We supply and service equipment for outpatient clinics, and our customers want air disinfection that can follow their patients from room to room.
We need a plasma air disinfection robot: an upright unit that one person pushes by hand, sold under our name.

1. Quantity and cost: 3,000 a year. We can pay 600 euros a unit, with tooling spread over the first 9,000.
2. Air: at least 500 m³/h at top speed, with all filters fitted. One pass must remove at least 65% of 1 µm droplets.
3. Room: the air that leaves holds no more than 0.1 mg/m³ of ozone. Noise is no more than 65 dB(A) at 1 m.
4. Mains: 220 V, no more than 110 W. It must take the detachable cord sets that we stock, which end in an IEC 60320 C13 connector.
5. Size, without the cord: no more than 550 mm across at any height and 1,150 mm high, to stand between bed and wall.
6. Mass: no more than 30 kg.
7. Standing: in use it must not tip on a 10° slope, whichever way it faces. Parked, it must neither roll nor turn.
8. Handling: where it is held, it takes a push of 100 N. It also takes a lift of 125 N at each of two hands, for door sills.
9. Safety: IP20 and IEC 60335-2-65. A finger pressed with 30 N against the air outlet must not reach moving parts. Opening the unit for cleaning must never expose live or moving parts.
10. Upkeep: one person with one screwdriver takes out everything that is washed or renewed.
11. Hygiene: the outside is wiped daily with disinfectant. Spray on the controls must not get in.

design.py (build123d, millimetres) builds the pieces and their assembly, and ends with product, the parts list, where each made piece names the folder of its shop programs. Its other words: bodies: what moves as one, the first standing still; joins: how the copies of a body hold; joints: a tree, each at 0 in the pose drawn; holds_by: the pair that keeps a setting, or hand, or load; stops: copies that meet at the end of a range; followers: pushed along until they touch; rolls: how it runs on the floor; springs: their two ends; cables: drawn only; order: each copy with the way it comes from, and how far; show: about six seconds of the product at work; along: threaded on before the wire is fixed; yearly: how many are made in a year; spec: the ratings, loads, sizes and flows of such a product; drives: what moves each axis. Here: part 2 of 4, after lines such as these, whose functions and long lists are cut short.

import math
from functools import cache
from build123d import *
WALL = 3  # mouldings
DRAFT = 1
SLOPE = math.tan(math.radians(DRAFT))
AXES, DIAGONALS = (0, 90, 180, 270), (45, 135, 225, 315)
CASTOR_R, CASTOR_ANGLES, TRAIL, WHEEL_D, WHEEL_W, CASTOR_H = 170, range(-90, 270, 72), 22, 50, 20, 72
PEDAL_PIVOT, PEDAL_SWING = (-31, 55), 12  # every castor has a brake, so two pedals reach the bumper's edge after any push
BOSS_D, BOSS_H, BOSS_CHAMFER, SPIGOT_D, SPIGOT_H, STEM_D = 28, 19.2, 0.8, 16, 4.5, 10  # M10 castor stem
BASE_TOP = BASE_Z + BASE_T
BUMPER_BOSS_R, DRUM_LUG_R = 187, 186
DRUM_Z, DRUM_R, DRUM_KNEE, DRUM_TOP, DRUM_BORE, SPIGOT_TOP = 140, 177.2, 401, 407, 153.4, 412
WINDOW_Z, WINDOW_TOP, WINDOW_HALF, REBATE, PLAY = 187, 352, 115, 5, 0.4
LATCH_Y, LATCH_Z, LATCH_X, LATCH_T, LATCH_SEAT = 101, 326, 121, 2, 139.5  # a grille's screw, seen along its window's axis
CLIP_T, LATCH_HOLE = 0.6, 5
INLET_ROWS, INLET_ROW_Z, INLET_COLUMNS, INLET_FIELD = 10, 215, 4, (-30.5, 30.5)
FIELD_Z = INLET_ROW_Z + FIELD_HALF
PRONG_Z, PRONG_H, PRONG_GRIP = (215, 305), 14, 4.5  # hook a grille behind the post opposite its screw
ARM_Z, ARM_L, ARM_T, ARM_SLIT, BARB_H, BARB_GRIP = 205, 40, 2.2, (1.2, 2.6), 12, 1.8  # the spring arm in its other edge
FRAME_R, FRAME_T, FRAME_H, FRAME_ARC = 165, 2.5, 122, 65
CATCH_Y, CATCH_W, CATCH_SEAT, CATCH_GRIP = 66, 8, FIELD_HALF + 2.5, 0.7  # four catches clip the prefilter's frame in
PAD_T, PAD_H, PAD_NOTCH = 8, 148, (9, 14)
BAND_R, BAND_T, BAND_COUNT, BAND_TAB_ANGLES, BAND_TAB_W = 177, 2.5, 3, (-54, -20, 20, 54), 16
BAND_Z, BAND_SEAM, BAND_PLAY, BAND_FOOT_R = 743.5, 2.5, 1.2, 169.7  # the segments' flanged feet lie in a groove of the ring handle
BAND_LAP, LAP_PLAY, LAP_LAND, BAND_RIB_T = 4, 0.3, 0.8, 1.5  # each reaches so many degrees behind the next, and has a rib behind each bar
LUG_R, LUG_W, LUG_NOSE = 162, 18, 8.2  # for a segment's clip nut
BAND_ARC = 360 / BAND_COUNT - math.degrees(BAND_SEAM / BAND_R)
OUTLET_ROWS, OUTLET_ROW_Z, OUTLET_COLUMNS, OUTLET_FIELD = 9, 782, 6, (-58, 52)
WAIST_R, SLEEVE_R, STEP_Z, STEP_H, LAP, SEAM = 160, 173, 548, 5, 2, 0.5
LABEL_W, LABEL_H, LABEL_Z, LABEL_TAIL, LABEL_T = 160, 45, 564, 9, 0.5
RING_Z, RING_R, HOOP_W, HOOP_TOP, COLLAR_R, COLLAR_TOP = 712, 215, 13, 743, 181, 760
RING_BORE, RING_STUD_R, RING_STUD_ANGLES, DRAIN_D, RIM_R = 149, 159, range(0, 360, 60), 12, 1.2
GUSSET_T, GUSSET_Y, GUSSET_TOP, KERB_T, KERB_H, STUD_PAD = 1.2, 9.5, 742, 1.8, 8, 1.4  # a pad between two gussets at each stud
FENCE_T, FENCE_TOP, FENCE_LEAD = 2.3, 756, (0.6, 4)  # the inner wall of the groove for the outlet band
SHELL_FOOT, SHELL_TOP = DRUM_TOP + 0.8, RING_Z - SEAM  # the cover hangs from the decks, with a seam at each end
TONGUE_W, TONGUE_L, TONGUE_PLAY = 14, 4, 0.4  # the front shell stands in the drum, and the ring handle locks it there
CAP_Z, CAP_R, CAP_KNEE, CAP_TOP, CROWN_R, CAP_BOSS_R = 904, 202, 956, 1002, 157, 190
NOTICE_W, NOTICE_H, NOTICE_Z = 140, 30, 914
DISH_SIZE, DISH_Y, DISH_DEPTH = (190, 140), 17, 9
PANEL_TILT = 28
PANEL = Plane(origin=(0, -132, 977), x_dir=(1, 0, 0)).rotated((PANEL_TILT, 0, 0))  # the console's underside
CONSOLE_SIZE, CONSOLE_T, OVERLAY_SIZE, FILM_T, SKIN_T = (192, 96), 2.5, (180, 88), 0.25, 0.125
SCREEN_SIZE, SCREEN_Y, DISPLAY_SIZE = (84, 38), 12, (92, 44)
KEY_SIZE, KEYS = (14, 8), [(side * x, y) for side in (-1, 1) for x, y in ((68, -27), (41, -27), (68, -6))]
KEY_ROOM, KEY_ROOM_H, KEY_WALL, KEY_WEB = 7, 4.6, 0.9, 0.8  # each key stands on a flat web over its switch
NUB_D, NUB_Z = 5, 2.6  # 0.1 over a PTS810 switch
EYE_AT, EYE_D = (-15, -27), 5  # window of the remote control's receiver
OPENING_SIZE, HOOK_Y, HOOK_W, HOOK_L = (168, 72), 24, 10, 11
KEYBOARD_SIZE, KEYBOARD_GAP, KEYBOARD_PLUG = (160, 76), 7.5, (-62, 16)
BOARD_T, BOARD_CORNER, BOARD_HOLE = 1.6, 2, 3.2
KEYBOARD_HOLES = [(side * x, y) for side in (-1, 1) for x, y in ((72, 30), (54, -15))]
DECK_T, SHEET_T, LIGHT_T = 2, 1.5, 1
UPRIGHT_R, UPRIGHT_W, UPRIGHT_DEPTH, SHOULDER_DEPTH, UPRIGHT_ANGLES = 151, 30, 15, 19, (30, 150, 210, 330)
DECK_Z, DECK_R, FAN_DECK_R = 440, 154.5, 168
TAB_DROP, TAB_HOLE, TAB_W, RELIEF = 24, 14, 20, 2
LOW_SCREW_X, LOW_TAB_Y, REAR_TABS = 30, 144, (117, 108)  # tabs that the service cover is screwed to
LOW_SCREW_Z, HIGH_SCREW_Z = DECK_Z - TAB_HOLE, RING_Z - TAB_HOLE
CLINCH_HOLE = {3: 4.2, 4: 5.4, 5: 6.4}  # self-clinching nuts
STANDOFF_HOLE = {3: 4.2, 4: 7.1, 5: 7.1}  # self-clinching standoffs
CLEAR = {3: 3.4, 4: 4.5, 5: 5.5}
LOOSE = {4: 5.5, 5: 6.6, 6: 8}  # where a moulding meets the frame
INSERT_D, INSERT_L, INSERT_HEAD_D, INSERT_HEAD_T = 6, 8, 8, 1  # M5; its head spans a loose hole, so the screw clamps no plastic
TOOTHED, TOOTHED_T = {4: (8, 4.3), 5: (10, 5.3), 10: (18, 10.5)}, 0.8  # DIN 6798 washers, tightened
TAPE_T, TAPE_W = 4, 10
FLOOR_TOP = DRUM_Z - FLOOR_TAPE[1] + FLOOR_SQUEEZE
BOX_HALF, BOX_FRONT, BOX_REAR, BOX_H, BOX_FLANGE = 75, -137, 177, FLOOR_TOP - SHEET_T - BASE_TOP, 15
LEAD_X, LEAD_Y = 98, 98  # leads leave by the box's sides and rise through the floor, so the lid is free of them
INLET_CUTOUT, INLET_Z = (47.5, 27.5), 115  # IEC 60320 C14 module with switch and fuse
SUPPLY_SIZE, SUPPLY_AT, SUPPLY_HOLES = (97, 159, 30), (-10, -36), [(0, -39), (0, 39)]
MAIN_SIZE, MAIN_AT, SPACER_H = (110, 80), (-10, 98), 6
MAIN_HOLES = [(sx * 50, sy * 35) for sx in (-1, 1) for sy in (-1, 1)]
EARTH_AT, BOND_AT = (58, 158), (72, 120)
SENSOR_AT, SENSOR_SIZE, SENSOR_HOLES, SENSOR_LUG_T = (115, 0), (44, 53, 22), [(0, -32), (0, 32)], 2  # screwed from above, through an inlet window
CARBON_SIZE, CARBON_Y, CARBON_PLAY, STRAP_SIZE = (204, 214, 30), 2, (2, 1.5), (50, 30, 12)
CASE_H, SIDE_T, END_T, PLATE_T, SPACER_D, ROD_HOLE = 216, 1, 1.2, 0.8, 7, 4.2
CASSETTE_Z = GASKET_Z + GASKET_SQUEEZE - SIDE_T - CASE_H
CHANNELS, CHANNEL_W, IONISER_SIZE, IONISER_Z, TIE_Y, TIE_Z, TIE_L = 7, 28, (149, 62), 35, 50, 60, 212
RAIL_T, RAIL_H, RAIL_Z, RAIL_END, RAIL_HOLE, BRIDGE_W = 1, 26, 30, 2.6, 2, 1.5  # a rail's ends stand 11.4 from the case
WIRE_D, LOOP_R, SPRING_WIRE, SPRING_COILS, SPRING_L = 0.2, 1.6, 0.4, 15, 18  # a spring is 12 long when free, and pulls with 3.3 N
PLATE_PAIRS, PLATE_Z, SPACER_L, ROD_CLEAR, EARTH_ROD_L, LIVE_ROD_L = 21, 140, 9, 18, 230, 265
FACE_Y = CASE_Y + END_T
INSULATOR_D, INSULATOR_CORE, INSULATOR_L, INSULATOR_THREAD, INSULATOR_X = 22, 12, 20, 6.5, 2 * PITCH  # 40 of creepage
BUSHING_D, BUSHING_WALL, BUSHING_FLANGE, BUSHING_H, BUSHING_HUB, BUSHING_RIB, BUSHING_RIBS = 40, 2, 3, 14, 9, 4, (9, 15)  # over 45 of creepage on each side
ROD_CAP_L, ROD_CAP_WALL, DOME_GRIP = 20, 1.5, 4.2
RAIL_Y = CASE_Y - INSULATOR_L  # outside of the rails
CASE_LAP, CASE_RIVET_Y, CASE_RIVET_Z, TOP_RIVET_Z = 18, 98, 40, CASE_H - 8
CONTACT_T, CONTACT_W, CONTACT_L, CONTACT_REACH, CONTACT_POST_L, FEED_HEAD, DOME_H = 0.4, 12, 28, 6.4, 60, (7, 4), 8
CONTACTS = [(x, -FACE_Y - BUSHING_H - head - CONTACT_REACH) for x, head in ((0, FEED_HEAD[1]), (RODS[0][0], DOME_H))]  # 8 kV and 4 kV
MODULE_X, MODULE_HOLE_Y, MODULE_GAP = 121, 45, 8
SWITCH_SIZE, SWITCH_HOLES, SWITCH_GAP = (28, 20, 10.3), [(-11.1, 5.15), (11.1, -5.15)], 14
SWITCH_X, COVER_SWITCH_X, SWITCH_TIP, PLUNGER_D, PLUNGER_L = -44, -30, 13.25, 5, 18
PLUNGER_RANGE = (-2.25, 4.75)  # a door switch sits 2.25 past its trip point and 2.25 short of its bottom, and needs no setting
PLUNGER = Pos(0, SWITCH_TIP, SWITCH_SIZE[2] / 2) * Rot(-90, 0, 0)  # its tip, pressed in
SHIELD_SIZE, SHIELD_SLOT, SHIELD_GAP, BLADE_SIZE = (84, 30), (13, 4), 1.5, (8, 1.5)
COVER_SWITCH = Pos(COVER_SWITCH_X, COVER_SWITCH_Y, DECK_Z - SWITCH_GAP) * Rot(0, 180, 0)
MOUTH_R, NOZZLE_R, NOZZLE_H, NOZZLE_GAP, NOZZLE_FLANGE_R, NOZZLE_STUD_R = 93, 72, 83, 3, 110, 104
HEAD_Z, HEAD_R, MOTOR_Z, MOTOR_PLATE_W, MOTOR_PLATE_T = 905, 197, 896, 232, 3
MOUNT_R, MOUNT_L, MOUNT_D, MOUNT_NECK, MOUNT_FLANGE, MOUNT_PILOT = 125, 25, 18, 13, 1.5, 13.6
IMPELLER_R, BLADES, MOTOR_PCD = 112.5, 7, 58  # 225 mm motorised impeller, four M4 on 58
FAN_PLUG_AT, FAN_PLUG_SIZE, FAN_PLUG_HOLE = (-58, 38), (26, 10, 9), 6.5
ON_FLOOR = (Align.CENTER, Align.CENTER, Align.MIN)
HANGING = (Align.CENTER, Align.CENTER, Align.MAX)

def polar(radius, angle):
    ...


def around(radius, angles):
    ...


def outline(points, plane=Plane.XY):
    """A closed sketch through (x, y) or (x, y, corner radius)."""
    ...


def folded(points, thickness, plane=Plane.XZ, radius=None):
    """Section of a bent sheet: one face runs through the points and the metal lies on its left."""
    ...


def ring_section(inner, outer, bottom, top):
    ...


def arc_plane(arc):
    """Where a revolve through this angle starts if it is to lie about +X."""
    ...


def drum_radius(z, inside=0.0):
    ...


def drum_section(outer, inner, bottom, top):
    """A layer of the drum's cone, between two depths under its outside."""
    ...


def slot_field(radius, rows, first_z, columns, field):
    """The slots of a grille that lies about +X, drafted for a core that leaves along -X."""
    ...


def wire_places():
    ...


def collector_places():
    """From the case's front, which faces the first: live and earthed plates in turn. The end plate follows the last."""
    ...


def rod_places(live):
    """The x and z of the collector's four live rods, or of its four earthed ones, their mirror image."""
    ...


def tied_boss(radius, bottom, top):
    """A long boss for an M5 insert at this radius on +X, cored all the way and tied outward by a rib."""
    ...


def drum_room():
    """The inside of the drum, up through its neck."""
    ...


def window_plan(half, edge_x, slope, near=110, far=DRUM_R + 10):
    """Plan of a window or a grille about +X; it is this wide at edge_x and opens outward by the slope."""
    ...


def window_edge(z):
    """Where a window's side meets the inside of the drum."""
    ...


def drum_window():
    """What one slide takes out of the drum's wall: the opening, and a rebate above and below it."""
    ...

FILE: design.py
def tongues(radius, bottom, top, play=0):
    """Two lengths of the front shell's wall, on the front diagonals; with play, the slots that take them."""
    with BuildPart() as pair:
        revolve(ring_section(radius - WALL - play, radius + play, bottom, top), Axis.Z)
        with BuildSketch(), Locations(*around(radius - WALL / 2, DIAGONALS[2:])):
            Rectangle(TONGUE_W + 2 * play, 3 * TONGUE_W)
        extrude(amount=top, mode=Mode.INTERSECT)
    return pair.part


def make_drum():
    """Its windows lie on its own axes."""
    spigot = [(WAIST_R + 1, DRUM_TOP), (WAIST_R - WALL - 0.4, DRUM_TOP), (WAIST_R - WALL - 0.7, SPIGOT_TOP), (0, SPIGOT_TOP)]
    foot, back, knee = LATCH_Z - 8, LATCH_X - LATCH_T, LATCH_Y + 13
    web = [(back, LATCH_Y - 7), (LATCH_X, LATCH_Y - 7), (LATCH_X, knee), (LATCH_X + 12, knee + 12), (back + 12, knee + 12.8), (back, knee + 0.8)]
    with BuildPart() as latch:  # a web under the shoulder for each grille's clip nut
        extrude(outline(web, Plane.XY.offset(foot)), DRUM_TOP - foot, taper=-0.55)
        with Locations(Pos(LATCH_X, LATCH_Y, LATCH_Z) * Rot(0, 90, 0)):
            Cylinder(LATCH_HOLE / 2, 10, mode=Mode.SUBTRACT)
    with BuildPart() as room:
        add(drum_room())
        with PolarLocations(0, 4):
            add(latch.part, mode=Mode.SUBTRACT)
    with BuildPart() as drum:
        revolve(outline([(0, DRUM_Z), (DRUM_R, DRUM_Z), (drum_radius(DRUM_KNEE), DRUM_KNEE, 9), *spigot], Plane.XZ), Axis.Z)
        with BuildSketch(Plane.XY.offset(DRUM_Z)), PolarLocations(DRUM_LUG_R - 6, 4):
            RectangleRounded(26, 18, 6)
            with Locations((6, 0)):
                Circle(LOOSE[4] / 2, mode=Mode.SUBTRACT)
        extrude(amount=WALL)
        add(room.part, mode=Mode.SUBTRACT)
        with PolarLocations(0, 4):
            add(drum_window(), mode=Mode.SUBTRACT)
        add(Rot(0, 0, -DIAGONALS[0]) * tongues(WAIST_R, DRUM_TOP - TONGUE_L, DRUM_TOP, TONGUE_PLAY), mode=Mode.SUBTRACT)
    return drum.part


def latch_face():
    """The outer face of a grille's clip nut."""
    return LATCH_X + 0.2 + CLIP_T


def catches(section):
    """Four copies of a section of (radius, distance from the slots' middle), beside the top slot and the bottom one."""
    with BuildPart() as four:
        for way in (-1, 1):
            revolve(Rot(0, 0, 180) * outline([(radius, FIELD_Z + way * reach) for radius, reach in section], Plane.XZ), Axis.Z)
        with BuildSketch(), Locations(*[(FRAME_R - 5, side * CATCH_Y) for side in (-1, 1)]):
            Trapezoid(CATCH_W + 0.5, 50, 90 - DRAFT, rotation=90)
        extrude(amount=WINDOW_TOP, mode=Mode.INTERSECT)
    return four.part


def catch_windows():
    """The mould forms each catch's barb through the slot beside it."""
    back = FRAME_R - FRAME_T - 0.1
    return catches([(back, CATCH_SEAT - 1.5), (back, CATCH_SEAT + 0.1), (DRUM_R + 3, CATCH_SEAT + 0.7), (DRUM_R + 3, CATCH_SEAT - 2)])


def make_inlet_grille():
    """It is hooked in at one edge and swung shut, and a spring arm holds the other edge while the screw is out."""
    half, tip, back = WINDOW_HALF - PLAY, ARM_Z + ARM_L, FRAME_R - FRAME_T - 0.1
    with BuildPart() as fittings:  # on the back
        for z in PRONG_Z:
            x, reach = window_edge(z), WINDOW_HALF + PRONG_GRIP
            extrude(outline([(x + 7, 4 - half), (x, -reach), (x - 5.5, -reach), (x - 6.5, 1 - reach), (x - 2, 1.5 - half)], Plane.XY.offset(z)), PRONG_H, dir=(0, 0, 1))
        x, reach = window_edge(tip), WINDOW_HALF + BARB_GRIP
        blade = [(x + 4, half - ARM_T), (x + 4, half), (x - 5, half - 0.15), (x - 5, half - ARM_T + 0.15)]
        barb = [(x + 2, half - 1), (x, reach), (x - 2.6, reach - 0.05), (x - 8.5, half - 0.6), (x - 8.5, half - 1.6), (x - 5, half - ARM_T + 0.15)]
        extrude(outline(blade, Plane.XY.offset(tip)), ARM_L + 8, dir=(0, 0, -1))
        extrude(outline(barb, Plane.XY.offset(tip)), BARB_H, dir=(0, 0, -1))
        with Locations(Plane.YZ.offset(latch_face()) * Pos(LATCH_Y, LATCH_Z)):
            Cone(4, 4.25, 24, align=ON_FLOOR)
        with Locations(Plane.YZ.offset(LATCH_SEAT - 2.2) * Pos(LATCH_Y, LATCH_Z)):
            Cone(6.3, 6.5, 10, align=ON_FLOOR)
        revolve(drum_section(WALL, 100, WINDOW_Z, WINDOW_TOP), Axis.Z, mode=Mode.INTERSECT)
    root, nose = drum_radius(WINDOW_TOP, 0.5), CATCH_SEAT - CATCH_GRIP
    catch = [(root, nose), (back - 1.2, nose), (back - 3.6, CATCH_SEAT + 0.4), (back - 3.6, CATCH_SEAT + 1.2), (root, CATCH_SEAT + 1.8)]
    inner, (narrow, wide) = half - ARM_T, ARM_SLIT
    slit = [(inner, ARM_Z), (inner, tip), (WINDOW_HALF, tip), (WINDOW_HALF, tip + narrow), (inner - wide, tip + narrow), (inner - narrow, ARM_Z)]
    with BuildPart() as grille:
        revolve(drum_section(0, WALL / 2, WINDOW_Z + PLAY, WINDOW_TOP - PLAY), Axis.Z)
        revolve(drum_section(0, WALL, WINDOW_Z + REBATE + PLAY, WINDOW_TOP - REBATE - PLAY), Axis.Z)
        extrude(outline(window_plan(half, window_edge(WINDOW_TOP), -SLOPE)), DRUM_TOP, dir=(0, 0, 1), mode=Mode.INTERSECT)
        add(slot_field(drum_radius(WINDOW_TOP), INLET_ROWS, INLET_ROW_Z, INLET_COLUMNS, INLET_FIELD), mode=Mode.SUBTRACT)
        extrude(outline(slit, Plane.YZ), DRUM_R, dir=(1, 0, 0), mode=Mode.SUBTRACT)
        add(fittings.part)
        add(catches(catch))
        add(catch_windows(), mode=Mode.SUBTRACT)
        add(latch_pocket(), mode=Mode.SUBTRACT)
    return grille.part


def latch_pocket():
    with BuildPart() as pocket:
        with Locations(Plane.YZ.offset(LATCH_SEAT) * Pos(LATCH_Y, LATCH_Z)):
            Cone(4.4, 4.6, 10, align=ON_FLOOR)
            Cone(CLEAR[4] / 2, CLEAR[4] / 2 + 0.2, LATCH_SEAT - latch_face(), align=HANGING)
    return pocket.part


def make_prefilter_frame():
    with BuildPart() as frame:
        revolve(arc_plane(FRAME_ARC) * ring_section(FRAME_R - FRAME_T, FRAME_R, FIELD_Z - FRAME_H / 2, FIELD_Z + FRAME_H / 2), Axis.Z, FRAME_ARC)
        with BuildSketch(Plane.YZ), Locations((0, FIELD_Z)):
            with GridLocations(42, 57, 4, 2):
                RectangleRounded(37, 52, 4)
            with GridLocations(2 * CATCH_Y, 2 * CATCH_SEAT + 5, 2, 2):
                Rectangle(CATCH_W + 1, 5)
        extrude(amount=FRAME_R, mode=Mode.SUBTRACT)
    return frame.part


def pad_notches():
    """The angle at which the prefilter's notches take the catches, and their own angle."""
    middle = FRAME_R + PAD_T / 2
    return math.degrees(math.asin(CATCH_Y / middle)), math.degrees(PAD_NOTCH[0] / middle)


def make_prefilter():
    bottom, top, (angle, width) = FIELD_Z - PAD_H / 2, FIELD_Z + PAD_H / 2, pad_notches()
    with BuildPart() as pad:
        revolve(arc_plane(FRAME_ARC) * ring_section(FRAME_R, FRAME_R + PAD_T, bottom, top), Axis.Z, FRAME_ARC)
        for turn in (-angle, angle):
            for edge in (bottom, top):
                revolve(Rot(0, 0, turn) * arc_plane(width) * ring_section(WAIST_R, DRUM_R, edge - PAD_NOTCH[1], edge + PAD_NOTCH[1]), Axis.Z, width, mode=Mode.SUBTRACT)
    return pad.part


def shell_line(inside, bottom=SHELL_FOOT, top=SHELL_TOP):
    """The middle shell's side, so far under its outside, from the bottom up."""
    rise = inside * 0.7
    return [(WAIST_R - inside, bottom), (WAIST_R - inside, STEP_Z + rise, 1 + inside), (SLEEVE_R - inside, STEP_Z + STEP_H + rise, 4 - inside), (SLEEVE_R - inside, top)]


def shell_section(outer, inner, bottom=SHELL_FOOT):
    return outline(shell_line(outer, bottom) + shell_line(inner, bottom)[::-1], Plane.XZ)


def along_y(x, y, z, way):
    """A place whose z points along +Y or -Y."""
    return Pos(x, y, z) * Rot(-90 * way, 0, 0)


def cover_screws():
    """Where the service cover meets the decks' tabs."""
    return [along_y(LOW_SCREW_X, LOW_TAB_Y, LOW_SCREW_Z, 1)] + [along_y(side * REAR_TABS[0], REAR_TABS[1], HIGH_SCREW_Z, 1) for side in (-1, 1)]


@cache
def shell_room(inside, bottom=SHELL_FOOT, top=SHELL_TOP):
    with BuildPart() as room:
        revolve(outline([(0, bottom), *shell_line(inside, bottom, top), (0, top)], Plane.XZ), Axis.Z)
    return room.part


def make_front_shell():
    with BuildPart() as shell:
        revolve(Rot(0, 0, 180) * shell_section(0, WALL, DRUM_TOP), Axis.Z, 180)
        for turn in (0, 180):
            extrude(Rot(0, 0, turn) * shell_section(WALL / 2 + 0.1, WALL, DRUM_TOP), LAP, dir=(0, 1, 0))
        add(tongues(WAIST_R, DRUM_TOP - TONGUE_L, DRUM_TOP))
        add(tongues(SLEEVE_R, SHELL_TOP, SHELL_TOP + TONGUE_L))
    return shell.part


def cover_pockets():
    with BuildPart() as pockets:
        with Locations(*cover_screws()), Locations((0, 0, 2.5)):
            Cone(4.8, 5.3, 28, align=ON_FLOOR)
    return pockets.part


def make_service_cover():
    """The rear half of the middle shell."""
    tip = Plane(COVER_SWITCH * PLUNGER)
    with BuildPart() as bosses:
        with Locations(*cover_screws()):
            Cone(7, 7.5, 28, align=ON_FLOOR)
        with BuildSketch(tip):  # a blade reaches through the deck's slot to the interlock
            Rectangle(*BLADE_SIZE)
        extrude(amount=WAIST_R - tip.origin.Y, taper=-0.6)
        chamfer(bosses.faces().sort_by_distance(tip.origin)[0].edges(), 0.3)
        with BuildSketch(tip.offset(LOW_TAB_Y + RELIEF - tip.origin.Y)):  # a rib across its root
            Rectangle(BLADE_SIZE[1], 12)
        extrude(amount=WAIST_R - LOW_TAB_Y, taper=-0.6)
        add(shell_room(WALL / 2), mode=Mode.INTERSECT)
    with BuildPart() as cover:
        revolve(shell_section(0, WALL), Axis.Z, 180)
        split(bisect_by=Plane.ZX.offset(SEAM))
        for turn in (0, 180):
            extrude(Rot(0, 0, turn) * shell_section(WALL / 2 - 0.1, WALL + 0.5), LAP + SEAM, dir=(0, 1, 0), mode=Mode.SUBTRACT)
        add(bosses.part)
        add(cover_pockets(), mode=Mode.SUBTRACT)
        with Locations(*cover_screws()):
            Cylinder(LOOSE[4] / 2, 6, mode=Mode.SUBTRACT)
    return cover.part


def label_outline():
    half = LABEL_W / 2
    tail = [(half, 0), (half, 1), (half - LABEL_TAIL, LABEL_H / 2), (half, LABEL_H - 1), (half, LABEL_H)]
    return tail + [(-x, z) for x, z in tail[::-1]]


def make_name_plate():
    with BuildPart() as label:
        revolve(arc_plane(90) * ring_section(SLEEVE_R, SLEEVE_R + LABEL_T, -1, LABEL_H + 1), Axis.Z, 90)
        extrude(outline(label_outline(), Plane.YZ), SLEEVE_R + 1, dir=(1, 0, 0), mode=Mode.INTERSECT)
    return label.part


def make_ring_handle():
    """It is pushed by its hoop, and lifted with the hands under its 42 of overhang. Gussets tie its collar to the studs."""
    floor, hoop, skin, bore = RING_Z + WALL, RING_R - HOOP_W, 2.6, BAND_R + BAND_PLAY
    kerb, root, lean = RING_BORE + KERB_T, BAND_FOOT_R - 0.3, (FENCE_TOP - floor) * SLOPE * 0.55
    fence = [(root - FENCE_T, floor), (root, floor), (root - lean, FENCE_TOP - FENCE_LEAD[1]), (root - lean - FENCE_LEAD[0], FENCE_TOP), (root - FENCE_T + lean, FENCE_TOP)]
    section = [
        (RING_BORE, RING_Z), (hoop + skin - 0.2, RING_Z, 2), (hoop + skin + 0.5, HOOP_TOP - skin, 2.4), (RING_R - skin - 0.6, HOOP_TOP - skin, 2.4), (RING_R - skin, RING_Z, RIM_R),
        (RING_R, RING_Z, RIM_R), (RING_R - 0.6, HOOP_TOP, 5), (hoop + 0.5, HOOP_TOP, 5), (hoop - 0.1, floor, 1), (COLLAR_R + 0.2, floor, 1), (COLLAR_R - 0.3, COLLAR_TOP, 1.2),
        (bore + 0.4, COLLAR_TOP, 0.5), (bore - 0.6, floor), (kerb, floor), (kerb - 0.1, floor + KERB_H), (RING_BORE + 0.2, floor + KERB_H),
    ]
    with BuildPart() as gusset:
        with BuildSketch(Plane.XY.offset(GUSSET_TOP)), Locations((RING_BORE, 0)):
            Rectangle(COLLAR_R - RING_BORE, GUSSET_T, align=(Align.MIN, Align.CENTER))
        extrude(amount=floor - GUSSET_TOP, taper=-0.55)
    with BuildPart() as gussets:
        with Locations(*[Rot(0, 0, angle) * Pos(0, side * GUSSET_Y) for angle in RING_STUD_ANGLES for side in (-1, 1)]):
            add(gusset.part)
        with Locations(*[Rot(0, 0, angle + RING_STUD_ANGLES.step / 2) for angle in RING_STUD_ANGLES]):
            add(gusset.part)
        revolve(outline([(kerb - 0.5, floor), (bore + 1, floor), (bore + 1, GUSSET_TOP), (bore - 3, GUSSET_TOP), (kerb - 0.5, floor + KERB_H - 1)], Plane.XZ), Axis.Z, mode=Mode.INTERSECT)
    with BuildPart() as ring:
        revolve(outline(section, Plane.XZ), Axis.Z)
        revolve(outline(fence, Plane.XZ), Axis.Z)  # it backs the outlet band's feet all round
        add(gussets.part)
        with BuildSketch(Plane.XY.offset(floor)), PolarLocations(kerb - 1, len(RING_STUD_ANGLES)):
            Rectangle(BAND_R - kerb + 2, 2 * GUSSET_Y, align=(Align.MIN, Align.CENTER))
        extrude(amount=STUD_PAD)
        with BuildSketch(Plane.XY.offset(RING_Z)):
            with Locations(*around(RING_STUD_R, RING_STUD_ANGLES)):
                Circle(LOOSE[6] / 2)
            with Locations(*around(CAP_BOSS_R, DIAGONALS)):  # drains, through which the cap's screws are driven
                Circle(DRAIN_D / 2)
        extrude(amount=WALL + STUD_PAD, mode=Mode.SUBTRACT)
        add(tongues(SLEEVE_R, RING_Z, floor, TONGUE_PLAY), mode=Mode.SUBTRACT)
    return ring.part


def band_back(z):
    """The inside of the outlet band: its wall thins away from the gate at its foot."""
    return BAND_R - BAND_T + (z - BAND_Z) / 1000, z


def lap_line():
    """The outside of a segment's lap, in plan: a scarf along the mould's pull, then a land behind the next segment."""
    land, corner = BAND_R - BAND_T - LAP_PLAY, polar(BAND_R, -BAND_ARC / 2)
    y = corner[1] - 0.1
    return [corner, (math.sqrt(land**2 - y**2), y), polar(land, -BAND_ARC / 2 - BAND_LAP)]


def band_bars():
    """The y of each bar between two columns of slots, and of the one after the last."""
    step = (OUTLET_FIELD[1] - OUTLET_FIELD[0]) / OUTLET_COLUMNS
    return [polar(BAND_R, OUTLET_FIELD[0] + (k + 1) * step)[1] for k in range(OUTLET_COLUMNS)]


def make_outlet_grille():
    """The impeller's guard. It is held along its top and its foot, and its ends lap those of its neighbours."""
    bottom, edge, top, nose = BAND_Z, HEAD_Z, HEAD_Z + SHEET_T + 2, LUG_R - LUG_NOSE
    end, back = BAND_ARC / 2, BAND_R - BAND_T
    tip = polar(BAND_FOOT_R, -end - BAND_LAP)
    lap = [*lap_line(), tip, (polar(back, end)[0] + 2, tip[1] + 1.8)]
    scarf = [polar(BAND_R - LAP_LAND, end), polar(back - 1, end - 1.5), polar(back - 1, end + 1)]
    flange = [(back + 1, bottom), (back + 1, bottom + BAND_T), (BAND_FOOT_R, bottom + BAND_T - 0.2), (BAND_FOOT_R, bottom + 1), (BAND_FOOT_R + 0.6, bottom + 0.4)]
    with BuildPart() as ribs:
        with BuildSketch(Plane.XY.offset(bottom + 1.5)), Locations(*[(math.sqrt(back**2 - y**2), y) for y in band_bars()]):
            Trapezoid(BAND_RIB_T + 20 * SLOPE, 20, 90 - DRAFT, rotation=90)
        extrude(amount=edge - bottom - 1.5)
        revolve(Rot(0, 0, 180) * ring_section(BAND_FOOT_R + 0.3, back + 1, bottom, edge), Axis.Z, mode=Mode.INTERSECT)
    with BuildPart() as lug:  # its screw draws the top edge against the head plate
        with BuildSketch(Plane.YZ.offset(nose)), Locations((0, HEAD_Z - CLIP_T - 0.2 - LATCH_T / 2)):
            Rectangle(LUG_W, LATCH_T)
        extrude(amount=BAND_R - 1 - nose, taper=-0.55)
        notch = [(nose, -LATCH_HOLE / 2 - 0.3), (LUG_R + 3, -LATCH_HOLE / 2, 2), (LUG_R + 3, LATCH_HOLE / 2, 2), (nose, LATCH_HOLE / 2 + 0.3)]
        extrude(outline(notch), HEAD_Z, dir=(0, 0, 1), mode=Mode.SUBTRACT)
    with BuildPart() as grille:
        revolve(arc_plane(BAND_ARC) * outline([band_back(bottom), (BAND_R, bottom), (BAND_R, top), band_back(top)], Plane.XZ), Axis.Z, BAND_ARC)
        with BuildSketch(Plane.YZ):  # tabs stand up through the head plate
            with Locations((0, edge)):
                Rectangle(2 * BAND_R, 10, align=(Align.CENTER, Align.MIN))
            for angle in BAND_TAB_ANGLES:
                with Locations((polar(BAND_R - BAND_T / 2, angle)[1], edge)):
                    Trapezoid(polar(BAND_TAB_W, angle)[0], 10, 80, align=(Align.CENTER, Align.MIN), mode=Mode.SUBTRACT)
        extrude(amount=BAND_R + 1, mode=Mode.SUBTRACT)
        add(slot_field(BAND_R, OUTLET_ROWS, OUTLET_ROW_Z, OUTLET_COLUMNS, OUTLET_FIELD), mode=Mode.SUBTRACT)
        extrude(outline(scarf, Plane.XY.offset(bottom)), edge - bottom, dir=(0, 0, 1), mode=Mode.SUBTRACT)
        revolve(arc_plane(BAND_ARC) * outline(flange, Plane.XZ), Axis.Z, BAND_ARC - BAND_LAP)
        extrude(outline(lap, Plane.XY.offset(bottom)), edge - bottom, dir=(0, 0, 1))
        add(ribs.part)
        add(lug.part)
    return grille.part


# ---------------------------------------------------------------- cap and control panel


@cache
def cap_body(inside=0):
    """The cap's outer form, or the room so far inside it."""
    skirt, mitre = CAP_R - (CAP_KNEE - CAP_Z) * SLOPE * 0.7, inside * 0.4
    half, edge = CONSOLE_SIZE[0] / 2 + 1 + inside * 0.6, CONSOLE_SIZE[1] / 2 + 1
    with BuildPart() as recess:  # for the console: open to the front over a level ledge
        ledge = 40 / math.tan(math.radians(PANEL_TILT))
        low, high = -edge - inside * 0.25, edge + inside * 0.6
        extrude(outline([(low, -inside, 2 + inside), (high, -inside, 1 + inside), (high + 25, 40 - inside), (low - ledge, 40 - inside)], Plane.YZ), 150, both=True)
        extrude(outline([(6 - half, -8 - inside), (half - 6, -8 - inside), (half + 36, 48 - inside), (-half - 36, 48 - inside)], Plane.XZ), 150, both=True, mode=Mode.INTERSECT)
    with BuildPart() as dish:
        with BuildSketch(Plane(origin=(0, DISH_Y, CAP_TOP - inside), x_dir=(1, 0, 0), z_dir=(0, 0, -1))):
            RectangleRounded(DISH_SIZE[0] + 2 * mitre, DISH_SIZE[1] + 2 * mitre, 60 + mitre)
        extrude(amount=DISH_DEPTH, taper=45)
        fillet(dish.edges().group_by(Axis.Z)[0], 8 + inside)
    with BuildPart() as body:
        side = [(CAP_R - inside, CAP_Z), (skirt - inside, CAP_KNEE - mitre, 6 - inside), (CROWN_R - mitre, CAP_TOP - inside, 16 - inside)]
        revolve(outline([(0, CAP_Z), *side, (0, CAP_TOP - inside)], Plane.XZ), Axis.Z)
        add(dish.part, mode=Mode.SUBTRACT)
        add(PANEL.location * recess.part, mode=Mode.SUBTRACT)
    return body.part


def make_cap():
    below = Plane.XY.offset(CAP_KNEE - 20)
    with BuildPart() as rims:  # the console's hooks catch under these
        with BuildSketch(Plane.XY.offset(CAP_TOP)), Locations((0, PANEL.origin.Y)), GridLocations(OPENING_SIZE[0] + 1, 1, 2, 1):
            Rectangle(4, OPENING_SIZE[1] - 6)
        extrude(amount=-60, taper=0.6)
        split(bisect_by=PANEL.offset(-HOOK_L))
    with BuildPart() as room:
        add(cap_body(WALL))
        add(rims.part, mode=Mode.SUBTRACT)
        for angle in DIAGONALS:
            add(Rot(0, 0, angle) * tied_boss(CAP_BOSS_R, HEAD_Z + SHEET_T + INSERT_HEAD_T, CAP_KNEE + 20), mode=Mode.SUBTRACT)
    with BuildPart() as cap:
        add(cap_body())
        add(room.part, mode=Mode.SUBTRACT)
        with BuildSketch(below), Locations((0, PANEL.origin.Y)):
            RectangleRounded(OPENING_SIZE[0] + 1.2, OPENING_SIZE[1] + 1.2, 3)
        extrude(amount=70, taper=0.6, mode=Mode.SUBTRACT)
    return cap.part


def make_notice():
    """Its print says that the unit must be lifted over door sills, not pushed."""
    half, top = NOTICE_W / 2, NOTICE_Z + NOTICE_H
    side = [(CAP_R - (z - CAP_Z) * SLOPE * 0.7, z) for z in (NOTICE_Z, top)]
    with BuildPart() as notice:
        revolve(arc_plane(60) * outline([(x + LABEL_T, z) for x, z in side] + side[::-1], Plane.XZ), Axis.Z, 60)
        extrude(outline([(-half, NOTICE_Z, 3), (half, NOTICE_Z, 3), (half, top, 3), (-half, top, 3)], Plane.YZ), CAP_R + 1, dir=(1, 0, 0), mode=Mode.INTERSECT)
    return notice.part


def hook_windows():
    """The openings through which the mould forms the console's barbs."""
    x = OPENING_SIZE[0] / 2
    with BuildPart() as windows:
        for side in (-1, 1):
            for y in (-HOOK_Y, HOOK_Y):
                section = [(x, -HOOK_L), (x + 1.6, -HOOK_L), (x + 2.2, CONSOLE_T), (x - 0.2, CONSOLE_T)]
                extrude(outline([(side * sx, z) for sx, z in section], Plane.XZ.offset(-y)), HOOK_W / 2 + 0.5, both=True)
    return windows.part


def make_console():
    x, reach = OPENING_SIZE[0] / 2, OPENING_SIZE[1] / 2 / math.cos(math.radians(PANEL_TILT))
    hook = [(x - 2, 0), (x - 1.4, -HOOK_L - 3.5), (x - 0.4, -HOOK_L - 3.5), (x + 1.1, -HOOK_L - 0.6), (x + 1.1, -HOOK_L), (x, -HOOK_L), (x, 0)]
    with BuildPart() as console:
        with BuildSketch():
            RectangleRounded(*CONSOLE_SIZE, 5)
            with Locations((0, SCREEN_Y)):
                RectangleRounded(*SCREEN_SIZE, 2, mode=Mode.SUBTRACT)
            with Locations(*KEYS):
                SlotOverall(KEY_SIZE[0] + 0.8, KEY_SIZE[1] + 0.8, mode=Mode.SUBTRACT)
            with Locations(EYE_AT):
                Circle(EYE_D / 2, mode=Mode.SUBTRACT)
        extrude(amount=CONSOLE_T)
        for side in (-1, 1):  # hooks, ribs and bosses
            for y in (-HOOK_Y, HOOK_Y):
                with BuildPart():
                    extrude(outline([(side * hx, z) for hx, z in hook], Plane.XZ.offset(-y)), HOOK_W / 2, both=True)
                    tip = HOOK_W / 2 - 0.25
                    extrude(outline([(y - HOOK_W / 2, 0), (y - tip, -HOOK_L - 4), (y + tip, -HOOK_L - 4), (y + HOOK_W / 2, 0)], Plane.YZ), 100, both=True, mode=Mode.INTERSECT)
        add(hook_windows(), mode=Mode.SUBTRACT)
        with Locations((0, reach - 1.55), (0, 0.75 - reach)):
            Box(120, 1.4, 1.5, align=HANGING)
        with Locations(*[(bx, by, -KEYBOARD_GAP) for bx, by in KEYBOARD_HOLES]):
            Cone(2.9, 3.05, KEYBOARD_GAP, align=ON_FLOOR)
            Cylinder(1.15, KEYBOARD_GAP + 0.9, align=ON_FLOOR, mode=Mode.SUBTRACT)
    return console.part


def make_overlay():
    with BuildPart() as overlay:
        with BuildSketch():
            RectangleRounded(*OVERLAY_SIZE, 3)
            with Locations((0, SCREEN_Y)):
                RectangleRounded(*SCREEN_SIZE, 2, mode=Mode.SUBTRACT)
            with Locations(*KEYS):
                SlotOverall(KEY_SIZE[0] + 6, KEY_SIZE[1] + 6, mode=Mode.SUBTRACT)  # room for the film over it to flex
            with Locations(EYE_AT):
                Circle(EYE_D / 2, mode=Mode.SUBTRACT)
        extrude(amount=FILM_T)
    return overlay.part


def make_panel_film():
    """One clear, closed face over keys, screen and receiver, so that the panel can be sprayed and wiped."""
    with BuildPart() as film:
        with BuildSketch():
            RectangleRounded(*OVERLAY_SIZE, 3)
        extrude(amount=SKIN_T)
    return film.part


def make_sealant_bead():
    """It fills the gap between the console and the cap's recess."""
    with BuildPart() as bead:
        with BuildSketch(Plane.XY.offset(-1)):
            Rectangle(CONSOLE_SIZE[0] + 4, CONSOLE_SIZE[1] + 4)
            RectangleRounded(*CONSOLE_SIZE, 5, mode=Mode.SUBTRACT)
        extrude(amount=2.5)
        add(PANEL.location.inverse() * cap_body(), mode=Mode.SUBTRACT)
    return bead.part


def keypad_hollows():
    """The room under each key, with the nub that presses the switch."""
    with BuildPart() as hollows:
        with BuildSketch(), Locations(*KEYS):
            SlotOverall(KEY_SIZE[0] + KEY_ROOM, KEY_SIZE[1] + KEY_ROOM)
        extrude(amount=KEY_ROOM_H, taper=DRAFT)
        with Locations(*[(x, y, NUB_Z) for x, y in KEYS]):
            Cone(NUB_D / 2, NUB_D / 2 + 1, KEY_ROOM_H - NUB_Z, align=ON_FLOOR, mode=Mode.SUBTRACT)
    return hollows.part


def make_keypad():
    half, foot, web = KEYBOARD_SIZE[0] / 2, -KEYBOARD_SIZE[1] / 2 + 1, KEY_ROOM_H + KEY_WEB
    with BuildPart() as keypad:
        with BuildSketch():
            add(outline([(-half, foot, 2), (half, foot, 2), (half, 4, 2), (49, 4, 2), (49, -14, 2), (-49, -14, 2), (-49, 4, 2), (-half, 4, 2)]))
            with Locations(*KEYBOARD_HOLES):
                Circle(3.1, mode=Mode.SUBTRACT)
            with Locations(EYE_AT):
                RectangleRounded(12, 12, 2, mode=Mode.SUBTRACT)
        extrude(amount=1.2)
        for size, bottom, top in ((KEY_ROOM + 2 * KEY_WALL, 0, web), (0, web, KEYBOARD_GAP + CONSOLE_T + FILM_T)):
            with BuildSketch(Plane.XY.offset(bottom)), Locations(*KEYS):
                SlotOverall(KEY_SIZE[0] + size, KEY_SIZE[1] + size)
            extrude(amount=top - bottom, taper=DRAFT)
        fillet(keypad.edges().group_by(Axis.Z)[-1], 0.8)
        add(keypad_hollows(), mode=Mode.SUBTRACT)
    return keypad.part


def bare_board(size, holes):
    with BuildPart() as board:
        with BuildSketch():
            RectangleRounded(*size, BOARD_CORNER)
            with Locations(*holes):
                Circle(BOARD_HOLE / 2, mode=Mode.SUBTRACT)
        extrude(amount=BOARD_T)
    return board.part

def make_main_board():
    return bare_board(MAIN_SIZE, MAIN_HOLES)


def make_display_board():
    return bare_board(KEYBOARD_SIZE, KEYBOARD_HOLES)


# ---------------------------------------------------------------- bought parts

PAN_HEADS = {2.9: (5.5, 2.4), 3: (5.6, 2.4), 4: (8, 3.1), 4.2: (8, 3.5), 5: (9.5, 3.7)}  # ISO 7045 and tapping screws
NUTS = {4: (7, 3.2), 6: (10, 6)}  # ISO 4032, ISO 10511, DIN 6926
THIN_NUT_H, NUT_WASHER = 2, (9, 0.8)  # ISO 4035 M4, and the conical washer that is captive on an M4 nut, tightened
FLANGE_NUT = (14.2, 1.1, 9.1)  # DIN 6926 M6: flange across and thick, overall height
SEMS = {  # screws with a captive washer: thread, length, the washer across and thick, and a button head if any
    "Foot screw": (5, 8, TOOTHED[5][0], TOOTHED_T, None),
    "Deck screw": (5, 8, TOOTHED[5][0], TOOTHED_T, (9.5, 2.75)),
    "Motor screw": (4, 10, TOOTHED[4][0], TOOTHED_T, None),
    "Mount screw": (5, 12, MOUNT_D, 1.2, None),
}


@cache
def make_screw(d, length, head=None):
    across, high = head or PAN_HEADS[d]
    with BuildPart() as screw:
        Cylinder(across / 2, high, align=ON_FLOOR)
        chamfer(screw.edges().sort_by(Axis.Z)[-1], across / 5)
        Cylinder(d / 2, length, align=HANGING)
        chamfer(screw.edges().sort_by(Axis.Z)[0], d / 9)
        with BuildSketch(Plane.XY.offset(high)):
            if head:
                RegularPolygon(0.3 * d, 6, major_radius=False)
            else:
                Rectangle(0.9 * d, 0.2 * d)
                Rectangle(0.2 * d, 0.9 * d)
        extrude(amount=-0.55 * high, mode=Mode.SUBTRACT)
    return screw.part


@cache
def make_sems(d, length, across, thick, head):
    with BuildPart() as screw:
        with Locations((0, 0, thick)):
            add(make_screw(d, length, head))
        Cylinder(across / 2, thick, align=ON_FLOOR)
    return screw.part


@cache
def make_rod(d, length):
    with BuildPart() as rod:
        Cylinder(d / 2, length, align=HANGING)
        chamfer(rod.edges().sort_by(Axis.Z)[0], 0.12 * d)
    return rod.part


def make_dome_nut():
    radius = 3.3
    with BuildPart() as nut:
        add(make_nut(4))
        Cylinder(radius, DOME_H - radius, align=ON_FLOOR)
        with Locations((0, 0, DOME_H - radius)):
            Sphere(radius, arc_size1=0, align=ON_FLOOR)
        Cylinder(2, 4.8, align=ON_FLOOR, mode=Mode.SUBTRACT)
    return nut.part


def make_thin_nut():
    with BuildPart() as nut:
        add(make_nut(4))
        split(bisect_by=Plane.XY.offset(THIN_NUT_H), keep=Keep.BOTTOM)
    return nut.part


def make_washer_nut():
    across, thick = NUT_WASHER
    with BuildPart() as nut:
        Cylinder(across / 2, thick, align=ON_FLOOR)
        with Locations((0, 0, thick)):
            add(make_nut(4))
        Hole(2)
    return nut.part


def make_flange_nut():
    across, thick, high = FLANGE_NUT
    with BuildPart() as nut:
        add(make_nut(6, high - NUTS[6][1]))
        Cylinder(across / 2, thick, align=ON_FLOOR)
        Hole(3)
    return nut.part


@cache
def make_nut(d, insert=0):
    flats, high = NUTS[d]
    with BuildPart() as nut:
        with BuildSketch():
            RegularPolygon(flats / 2, 6, major_radius=False)
        extrude(amount=high)
        Cylinder(flats * 0.47, high + insert, align=ON_FLOOR)
        Hole(d / 2)
    return nut.part


@cache
def make_tube(outer, bore, bottom, top):
    """A washer, standoff or stud."""
    with BuildPart() as tube:
        revolve(ring_section(bore / 2, outer / 2, bottom, top), Axis.Z)
    return tube.part


@cache
def make_insert():
    with BuildPart() as insert:
        Cylinder(INSERT_HEAD_D / 2, INSERT_HEAD_T, align=HANGING)
        Cylinder(INSERT_D / 2, INSERT_HEAD_T + INSERT_L, align=HANGING)
        Hole(2.5)
    return insert.part


def make_toothed_washer(d):
    return make_tube(*TOOTHED[d], 0, TOOTHED_T)


@cache
def make_clinch_nut(d):
    across, high = {3: (6.3, 1.5), 4: (7.9, 2), 5: (8.7, 2)}[d]
    with BuildPart() as nut:
        Cylinder(across / 2, high, align=ON_FLOOR)
        Cylinder(CLINCH_HOLE[d] / 2, 0.9, align=HANGING)
        Hole(d / 2)
    return nut.part


@cache
def make_rivet(grip):
    with BuildPart() as rivet:
        revolve(outline([(0, 1.8), (2.6, 1.8, 1.75), (2.6, 0), (1.5, 0), (1.5, -grip), (2.6, -grip), (2.6, -grip - 1.8, 1.75), (0, -grip - 1.8)], Plane.XZ), Axis.Z)
    return rivet.part


def make_castor_stem():
    with BuildPart() as stem:
        revolve(outline([(0, 54.5), (15, 54.5, 2), (15, 57.9), (5, 57.9), (5, 60.6), (18, 60.6), (18, 66, 4), (0, 66)], Plane.XZ), Axis.Z)
        with BuildSketch(Plane.XY.offset(66)):
            RegularPolygon(8.5, 6, major_radius=False)
        extrude(amount=CASTOR_H - 66)
        with Locations((0, 0, CASTOR_H)):
            Cylinder(STEM_D / 2, 15, align=ON_FLOOR)
    return stem.part


def make_castor_fork():
    gap, axle = WHEEL_W / 2 + 1, WHEEL_D / 2
    with BuildPart() as fork:
        cheek = [(12, 60.5), (12, 50, 6), (6 - TRAIL, axle - 8, 7), (-9 - TRAIL, axle - 8, 7), (-TRAIL - 10, 42, 8), (-40, 52, 4), (-40, 60.5)]
        extrude(outline(cheek, Plane.YZ), gap + 2.5, both=True)
        with Locations((0, 0, 58)):
            Box(2 * gap, 100, 50, align=HANGING, mode=Mode.SUBTRACT)
            Cylinder(15.3, 3.8, align=HANGING, mode=Mode.SUBTRACT)
            Cylinder(19, 2.5, align=ON_FLOOR)
        Hole(5.05)
        with Locations(Plane.YZ * Pos(-TRAIL, axle)):
            Cylinder(3, 40, mode=Mode.SUBTRACT)
        with Locations(Plane.YZ * Pos(*PEDAL_PIVOT)):
            Cylinder(1.5, 2 * gap)
    return fork.part


def make_castor_axle():
    with BuildPart() as axle:
        with BuildSketch(Plane.YZ):
            RegularPolygon(5, 6, major_radius=False)
        extrude(amount=WHEEL_W / 2 + 7.5, both=True)
        Box(WHEEL_W + 7, 20, 20, mode=Mode.SUBTRACT)
        Cylinder(3, WHEEL_W + 7, rotation=(0, 90, 0))
    return axle.part


def make_castor_wheel():
    side, rim = WHEEL_W / 2, WHEEL_D / 2
    half = [(side + 0.8, 3.05), (side + 0.8, 7), (side - 3, 8), (side - 3, rim - 8), (side, rim - 7), (side, rim, 4)]
    with BuildPart() as wheel:
        revolve(outline(half + [(-x, *rest) for x, *rest in half[::-1]]), Axis.X)
    return wheel.part


def make_castor_pedal():
    with BuildPart() as pedal:
        with BuildSketch(Plane.YZ):
            Circle(3)
            add(outline([(0, 3), (-14, 3), (-34, 0, 1), (-34, -3, 1), (-16, -1.5), (-14.5, -8), (-11, -7), (-8, -1.5), (0, -2)]))
            with Locations((-13, -8)):
                Circle(2.95)
            Circle(1.55, mode=Mode.SUBTRACT)
        extrude(amount=WHEEL_W / 2 + 0.8, both=True)
    return pedal.part


def make_fan_stator():
    with BuildPart() as stator:
        revolve(outline([(0, 0), (36, 0, 2), (36, -13), (30, -13), (30, -22), (40, -22), (40, -56), (12, -56), (12, -64), (4.05, -64), (4.05, -10), (0, -10)], Plane.XZ), Axis.Z)
        with Locations(*around(MOTOR_PCD / 2, DIAGONALS)):
            Cylinder(2, 8, align=HANGING, mode=Mode.SUBTRACT)
    return stator.part


def make_fan_rotor():
    lip, mouth = RING_Z + NOZZLE_H - 6 - MOTOR_Z, NOZZLE_R + LIGHT_T + NOZZLE_GAP
    shroud = [(IMPELLER_R, lip + 27), (mouth, lip + 18), (mouth, lip)]
    with BuildPart() as blades:
        with BuildSketch(Plane.XY.offset(-18)):
            with BuildLine(mode=Mode.PRIVATE) as camber:
                RadiusArc((mouth - 4, 0), polar(IMPELLER_R - 2, -42), 100)
            with PolarLocations(0, BLADES):
                SlotArc(camber.wire(), 2.5)
        extrude(amount=lip + 18)
        revolve(outline([(0, -18), (IMPELLER_R, -18), (IMPELLER_R, lip + 26), (mouth + 8, lip + 18.5), (mouth - 6, lip + 24), (0, lip + 24)], Plane.XZ), Axis.Z, mode=Mode.INTERSECT)
    with BuildPart() as rotor:
        can = [(41, -16), (IMPELLER_R, -16), (IMPELLER_R, -19), (46, -19, 4), (46, -70, 8), (0, -70), (0, -10.1), (4, -10.1), (4, -64.1), (41, -64.1, 4)]
        revolve(outline(can, Plane.XZ), Axis.Z)
        revolve(folded(shroud, 2.5, radius=14), Axis.Z)
        add(blades.part)
    return rotor.part


def make_spring_cap():
    with BuildPart() as cap:
        Cylinder(MOUNT_D / 2, MOUNT_FLANGE, align=HANGING)
        Cylinder(MOUNT_PILOT / 2, 2 * MOUNT_FLANGE, align=HANGING)
        chamfer(cap.edges().sort_by(Axis.Z)[0], 0.5)
        Hole(STANDOFF_HOLE[5] / 2 + 0.05)
    return cap.part


def make_rod_cap():
    """It is pushed over the nut and spring at a live rod's rear end, on to the bushing's hub."""
    bore = BUSHING_HUB / 2 - 0.15
    with BuildPart() as cap:
        Cylinder(bore + ROD_CAP_WALL, ROD_CAP_L + ROD_CAP_WALL, align=ON_FLOOR)
        fillet(cap.edges().sort_by(Axis.Z)[-1], ROD_CAP_WALL)
        Cylinder(bore, ROD_CAP_L, align=ON_FLOOR, mode=Mode.SUBTRACT)
    return cap.part


def make_insulator():
    with BuildPart() as insulator:
        Cylinder(INSULATOR_CORE / 2, INSULATOR_L, align=ON_FLOOR)
        with Locations(*[(0, 0, INSULATOR_L / 2 + way * 4) for way in (-1, 1)]):
            Cylinder(INSULATOR_D / 2, 3)
        fillet(insulator.edges().filter_by(GeomType.CIRCLE).group_by(SortBy.RADIUS)[-1], 1)
        with Locations((0, 0, INSULATOR_THREAD / 2), (0, 0, INSULATOR_L - INSULATOR_THREAD / 2)):
            Cylinder(2, INSULATOR_THREAD, mode=Mode.SUBTRACT)
    return insulator.part


def loop_reach():
    """How far from the cassette's middle the centre of a loop lies that is hooked on a rail."""
    return RAIL_Y - math.sqrt((LOOP_R - SPRING_WIRE / 2) ** 2 - (BRIDGE_W / 2) ** 2)


def spring_span():
    """Between the centres of a spring's loops."""
    return SPRING_L - 2 * LOOP_R + SPRING_WIRE


def make_tension_spring():
    """Drawn stretched along +Z, with closed loops."""
    start, length = LOOP_R, spring_span() - 2 * LOOP_R
    with BuildPart() as spring:
        with BuildLine() as coil:
            Helix(length / SPRING_COILS, length, LOOP_R, center=(0, 0, start))
        with BuildSketch(Plane(origin=coil.line @ 0, z_dir=coil.line % 0)):
            Circle(SPRING_WIRE / 2)
        sweep(is_frenet=True)
        for centre, end in ((0, start), (spring_span(), start + length)):
            with Locations((0, 0, centre)):
                Torus(LOOP_R, SPRING_WIRE / 2, rotation=(0, 90, 0))
            with Locations((LOOP_R / 2, 0, end)):
                Box(LOOP_R + 1.5 * SPRING_WIRE, 1.2 * SPRING_WIRE, 1.2 * SPRING_WIRE)
    return spring.part


def make_discharge_wire():
    """It runs along +Z, from a crimped eye for its spring to a crimped hook for the rail; the hook is drawn closed."""
    length = 2 * loop_reach() - spring_span() - 2 * LOOP_R + SPRING_WIRE
    with BuildPart() as wire:
        Torus(LOOP_R, SPRING_WIRE / 2, rotation=(90, 0, 0))
        with Locations((0, 0, length)):
            Torus(LOOP_R, SPRING_WIRE / 2, rotation=(0, 90, 0))
        with Locations((0, 0, LOOP_R + 2), (0, 0, length - LOOP_R - 2)):
            Cylinder(0.5, 4)
        with Locations((0, 0, length / 2)):
            Cylinder(WIRE_D / 2, length - 2 * LOOP_R - 4)
    return wire.part


def make_contact_post():
    with BuildPart() as post:
        with BuildSketch():
            RegularPolygon(NUTS[4][0] / 2, 6, major_radius=False)
        extrude(amount=CONTACT_POST_L)
        Cylinder(2, 6, align=HANGING)
        with Locations((0, 0, CONTACT_POST_L)):
            Cylinder(2, 10, align=HANGING, mode=Mode.SUBTRACT)
    return post.part


def make_carbon_panel():
    with BuildPart() as panel:
        Box(*CARBON_SIZE, align=ON_FLOOR)
        chamfer(panel.edges(), 1)
        with BuildSketch(Plane.XY.offset(CARBON_SIZE[2])):
            Rectangle(CARBON_SIZE[0] - 16, CARBON_SIZE[1] - 16)
        extrude(amount=-6, mode=Mode.SUBTRACT)
        with BuildSketch(), HexLocations(9.2, 11, 10):
            RegularPolygon(8.2, 6, major_radius=False)
        extrude(amount=CARBON_SIZE[2], mode=Mode.SUBTRACT)
        half, rear, (reach, high) = STRAP_SIZE[0] / 2, CARBON_SIZE[1] / 2, STRAP_SIZE[1:]
        strap = [(half, rear), (half, rear + reach), (-half, rear + reach), (-half, rear)]  # to draw it out by
        extrude(folded(strap, 1, Plane.XY.offset((CARBON_SIZE[2] - high) / 2), radius=12), high, dir=(0, 0, 1))
    return panel.part


def make_power_supply():
    with BuildPart() as supply:
        Box(*SUPPLY_SIZE, align=ON_FLOOR)
        with Locations((0, SUPPLY_SIZE[1] / 2 - 8, 8)):
            Box(SUPPLY_SIZE[0] - 3, 16, 30, align=ON_FLOOR, mode=Mode.SUBTRACT)
            Box(68, 12, 12, align=ON_FLOOR)  # terminal strip
        with Locations(*SUPPLY_HOLES):
            Cylinder(1.5, 4, align=ON_FLOOR, mode=Mode.SUBTRACT)
    return supply.part


def make_mains_inlet():
    """Its face looks along +Z; the C14 socket is at -X, the switch at +X and the fuse drawer between them."""
    with BuildPart() as inlet:
        with BuildSketch():
            RectangleRounded(INLET_CUTOUT[0] + 4, INLET_CUTOUT[1] + 4, 2)
        extrude(amount=2.5)
        with BuildSketch():
            RectangleRounded(INLET_CUTOUT[0] - 0.4, INLET_CUTOUT[1] - 0.4, 2)
        extrude(amount=-22)
        with Locations((0, 0, -LIGHT_T - 1)):
            Box(INLET_CUTOUT[0] + 1, 8, 2)  # snap wings
        with Locations((-13, 0, 2.5)):
            Box(16, 24, 17, align=HANGING, mode=Mode.SUBTRACT)
        with Locations((16, 0, 2.5)):
            Box(9, 15, 3, align=ON_FLOOR)
        with Locations((3, 0, 2.5)):
            Box(8, 24, 0.8, align=ON_FLOOR)
        with Locations((0, 0, -22)), GridLocations(14, 1, 3, 1):
            Box(0.8, 4.8, 8, align=HANGING)
    return inlet.part


def make_cord_connector():
    with BuildPart() as connector:
        Box(16.06, 24, 17, align=HANGING)
        with BuildSketch():
            RectangleRounded(20, 30, 4)
        extrude(amount=30, taper=6)
        Cone(6, 4.5, 45, align=ON_FLOOR)
    return connector.part


def make_mains_plug():
    with BuildPart() as plug:
        with BuildSketch():
            RectangleRounded(34, 30, 10)
        extrude(amount=22, taper=12)
        Cone(7, 4.5, 40, align=ON_FLOOR)
        with PolarLocations(8, 3, 90):
            Box(6.4, 1.5, 18, align=HANGING)
    return plug.part


def make_voltage_module():
    with BuildPart() as module:
        Box(38, 2 * MODULE_HOLE_Y - 14, 26, align=HANGING)
        fillet(module.edges().filter_by(Axis.Z), 3)
        Box(14, 2 * MODULE_HOLE_Y + 12, 2.5, align=HANGING)
        with GridLocations(1, 2 * MODULE_HOLE_Y, 1, 2):
            Hole(CLEAR[4] / 2)
    return module.part


def make_door_switch():
    with BuildPart() as switch:
        with BuildSketch():
            RectangleRounded(*SWITCH_SIZE[:2], 2)
            with Locations(*SWITCH_HOLES):
                Circle(1.55, mode=Mode.SUBTRACT)
        extrude(amount=SWITCH_SIZE[2])
        with Locations(PLUNGER):
            Cylinder(PLUNGER_D / 2 + 0.1, PLUNGER_L - PLUNGER_RANGE[0], align=HANGING, mode=Mode.SUBTRACT)
        with Locations((-SWITCH_SIZE[0] / 2, 0, SWITCH_SIZE[2] / 2)), GridLocations(1, 5, 1, 2):
            Box(8, 0.5, 4.8, align=(Align.MAX, Align.CENTER, Align.CENTER))
    return switch.part


def make_switch_plunger():
    with BuildPart() as plunger:
        Cylinder(PLUNGER_D / 2, PLUNGER_L, align=HANGING)
        chamfer(plunger.edges().sort_by(Axis.Z)[-1], 0.5)
    return plunger.part


def make_air_sensor():
    with BuildPart() as sensor:
        Box(*SENSOR_SIZE, align=ON_FLOOR)
        with BuildSketch():
            SlotCenterPoint((0, 0), SENSOR_HOLES[1], 10)
            with Locations(*SENSOR_HOLES):
                Circle(CLEAR[3] / 2, mode=Mode.SUBTRACT)
        extrude(amount=SENSOR_LUG_T)
        with Locations(Plane.YZ.offset(SENSOR_SIZE[0] / 2)), Locations((-13, 11), (13, 11)):
            Cylinder(8, 8, mode=Mode.SUBTRACT)
    return sensor.part


def make_display():
    with BuildPart() as display:
        Box(*DISPLAY_SIZE, KEYBOARD_GAP - 0.3, align=ON_FLOOR)
        with BuildSketch():  # cover glass
            RectangleRounded(SCREEN_SIZE[0] - 0.8, SCREEN_SIZE[1] - 0.8, 2)
        extrude(amount=KEYBOARD_GAP + CONSOLE_T + FILM_T)
    return display.part


@cache
def make_grommet(size, inside, grip):
    """It sits in a hole of that size in a sheet of that thickness, which lies under z = 0."""
    hole, bore = size / 2, inside / 2
    with BuildPart() as grommet:
        section = [(bore, 2, 0.8), (hole + 2, 2, 1.5), (hole + 2, 0), (hole, 0), (hole, -grip), (hole + 0.7, -grip), (hole - 0.5, -grip - 2.5), (bore, -grip - 2.5)]
        revolve(outline(section, Plane.XZ), Axis.Z)
    return grommet.part


def make_fan_plug():
    """Both halves, mated along X, on a clip that is pushed through the head plate."""
    hole = FAN_PLUG_HOLE / 2
    with BuildPart() as plug:
        Box(*FAN_PLUG_SIZE, align=ON_FLOOR)
        with Locations((0, 0, FAN_PLUG_SIZE[2])):
            Box(10, 3.5, 1.5, align=ON_FLOOR)  # latch
        revolve(outline([(0, 0), (hole - 0.1, 0), (hole - 0.1, -SHEET_T), (hole + 0.4, -SHEET_T), (1.5, -7), (0, -7)], Plane.XZ), Axis.Z)
    return plug.part


def make_foam_tape():
    with BuildPart() as tape:
        revolve(arc_plane(177) * ring_section(WAIST_R - WALL - TAPE_T, WAIST_R - WALL, -TAPE_W / 2, TAPE_W / 2), Axis.Z, 177)
    return tape.part


def make_clip_nut():
    """Its outer face lies on z = 0, and it is pushed on along +Y."""
    back = -2 * CLIP_T - LATCH_T - 0.4
    with BuildPart() as clip:
        extrude(folded([(7, 0), (-9, 0), (-9, back), (7, back)], CLIP_T, Plane.YZ, radius=0.4), 5.5, both=True)
        with Locations((0, 0, back)):
            Cylinder(2.8, 3, align=HANGING)
        Hole(2)
        Cylinder(2.5, 2, mode=Mode.SUBTRACT)
    return clip.part


def make_board_spacer():
    with BuildPart() as spacer:
        with BuildSketch():
            RegularPolygon(2.75, 6, major_radius=False)
            Circle(1.5, mode=Mode.SUBTRACT)
        extrude(amount=SPACER_H)
        Cylinder(2, 0.8, align=ON_FLOOR)
        Cylinder(1.5, 5, align=HANGING)
    return spacer.part


def make_ring_terminal():
    with BuildPart() as terminal:
        with BuildSketch():
            Circle(4)
            Rectangle(14, 4, align=(Align.MIN, Align.CENTER))
            Circle(2.15, mode=Mode.SUBTRACT)
        extrude(amount=0.8)
        with Locations(Plane.YZ.offset(8) * Pos(0, 2)):
            Cylinder(2, 6, align=ON_FLOOR)
    return terminal.part


# ---------------------------------------------------------------- where the copies stand

DOWN = Rot(180, 0, 0)


def at(spots, z, turn=Rot()):
    return [Pos(x, y, z) * turn for x, y in spots]


def copies(piece, count, first=1):
    return [f"{piece}-{k}" for k in range(first, first + count)]


def side_rivets(x, z):
    return [Pos(sx * x, sy * CASE_RIVET_Y, CASSETTE_Z + z) * Rot(0, sx * 90, 0) for sx in (1, -1) for sy in (-1, 1)]


CASTOR_NAMES = ("front", "right", "rear right", "rear left", "left")
CASTORS = [Pos(spot) * Rot(0, 0, 180) for spot in around(CASTOR_R, CASTOR_ANGLES)]
AXLES = [castor * Pos(0, -TRAIL, WHEEL_D / 2) for castor in CASTORS]
PEDALS = [castor * Pos(0, *PEDAL_PIVOT) for castor in CASTORS]
UPRIGHTS = [Rot(0, 0, angle) * Pos(UPRIGHT_R, 0, BASE_TOP) for angle in UPRIGHT_ANGLES]
WINDOWS = [Rot(0, 0, angle) for angle in DIAGONALS]
MAIN_Z = BASE_TOP + SPACER_H
BOX_TOP = BASE_TOP + BOX_H
LID_TOP = FLOOR_TOP + LIGHT_T
BOX_GROMMETS = [Pos(side * BOX_HALF, LEAD_Y, BASE_TOP + BOX_H / 2) * Rot(0, side * 90, 0) for side in (-1, 1)]
SENSOR = Pos(*SENSOR_AT, FLOOR_TOP)
MAINS_INLET = along_y(0, BOX_REAR, INLET_Z, 1)
CORD_CONNECTOR = MAINS_INLET * Pos(-13, 0, 2.5)
MAINS_PLUG = Pos(*polar(RING_R + 7, 28), 520)
EARTH_TERMINALS = [Pos(*EARTH_AT, BASE_TOP + 4 + 0.8 * k) * Rot(0, 0, turn) for k, turn in enumerate((180, 270, 225))]
BOND_TERMINALS = [Pos(*BOND_AT, DECK_Z - DECK_T - 0.8 * k) * DOWN * Rot(0, 0, turn) for k, turn in enumerate((130, 60))]
WIRE_CONTACT, POST_FOOT = at(CONTACTS, DECK_Z + INSULATOR_L)
CONTACT_POST = POST_FOOT * Pos(0, 0, 0.8)
PLATE_CONTACT = CONTACT_POST * Pos(0, 0, CONTACT_POST_L)
FEED_TERMINALS = [WIRE_CONTACT * Pos(0, 0, CONTACT_T) * Rot(0, 0, 15), POST_FOOT * Rot(0, 0, 20)]
MODULE = Pos(MODULE_X, 0, DECK_Z - MODULE_GAP)
CASSETTE = Pos(0, 0, CASSETTE_Z)
ENDS = (-1, 1)  # front, back
RAILS = [CASSETTE * along_y(0, way * RAIL_Y, RAIL_Z, -way) for way in ENDS]
RAIL_SEATS = [rail * Pos(side * INSULATOR_X, 0) for rail in RAILS for side in (-1, 1)]
SPRINGS = [  # at the front in the lower row and at the back in the upper one, so that wire crosses all of the air
    CASSETTE * along_y(x, way * loop_reach(), RAIL_Z + way * (RAIL_H - BRIDGE_W) / 2, -way) for way in ENDS for x in wire_places()
]
TIES = [CASSETTE * Pos(0, side * TIE_Y, TIE_Z) * Rot(0, 90, 0) for side in (-1, 1)]
LIVE_RODS, EARTH_RODS = ([CASSETTE * along_y(x, 0, z, 1) for x, z in rod_places(live)] for live in (True, False))
PLATE_PLACES = [CASSETTE * Pos(0, y, PLATE_Z) * Plane.XZ.location for y in collector_places()]
LIVE_STACK_END, EARTH_STACK_END = collector_places()[-1] + PLATE_T / 2, collector_places()[-1] + SPACER_L / 2 + END_T
STACK_NUTS = [rod * Pos(0, 0, y) for rods, y in ((LIVE_RODS, LIVE_STACK_END), (EARTH_RODS, EARTH_STACK_END)) for rod in rods]
SPACER_PLACES = [  # each passes through the clear hole of a plate
    rod * Pos(0, 0, y - SPACER_L / 2) for k, y in enumerate(collector_places()) for rod in (LIVE_RODS if k % 2 else EARTH_RODS)
]
LIVE_ENDS, EARTH_ENDS = ([CASSETTE * along_y(x, way * FACE_Y, z, way) for way in ENDS for x, z in rod_places(live)] for live in (True, False))
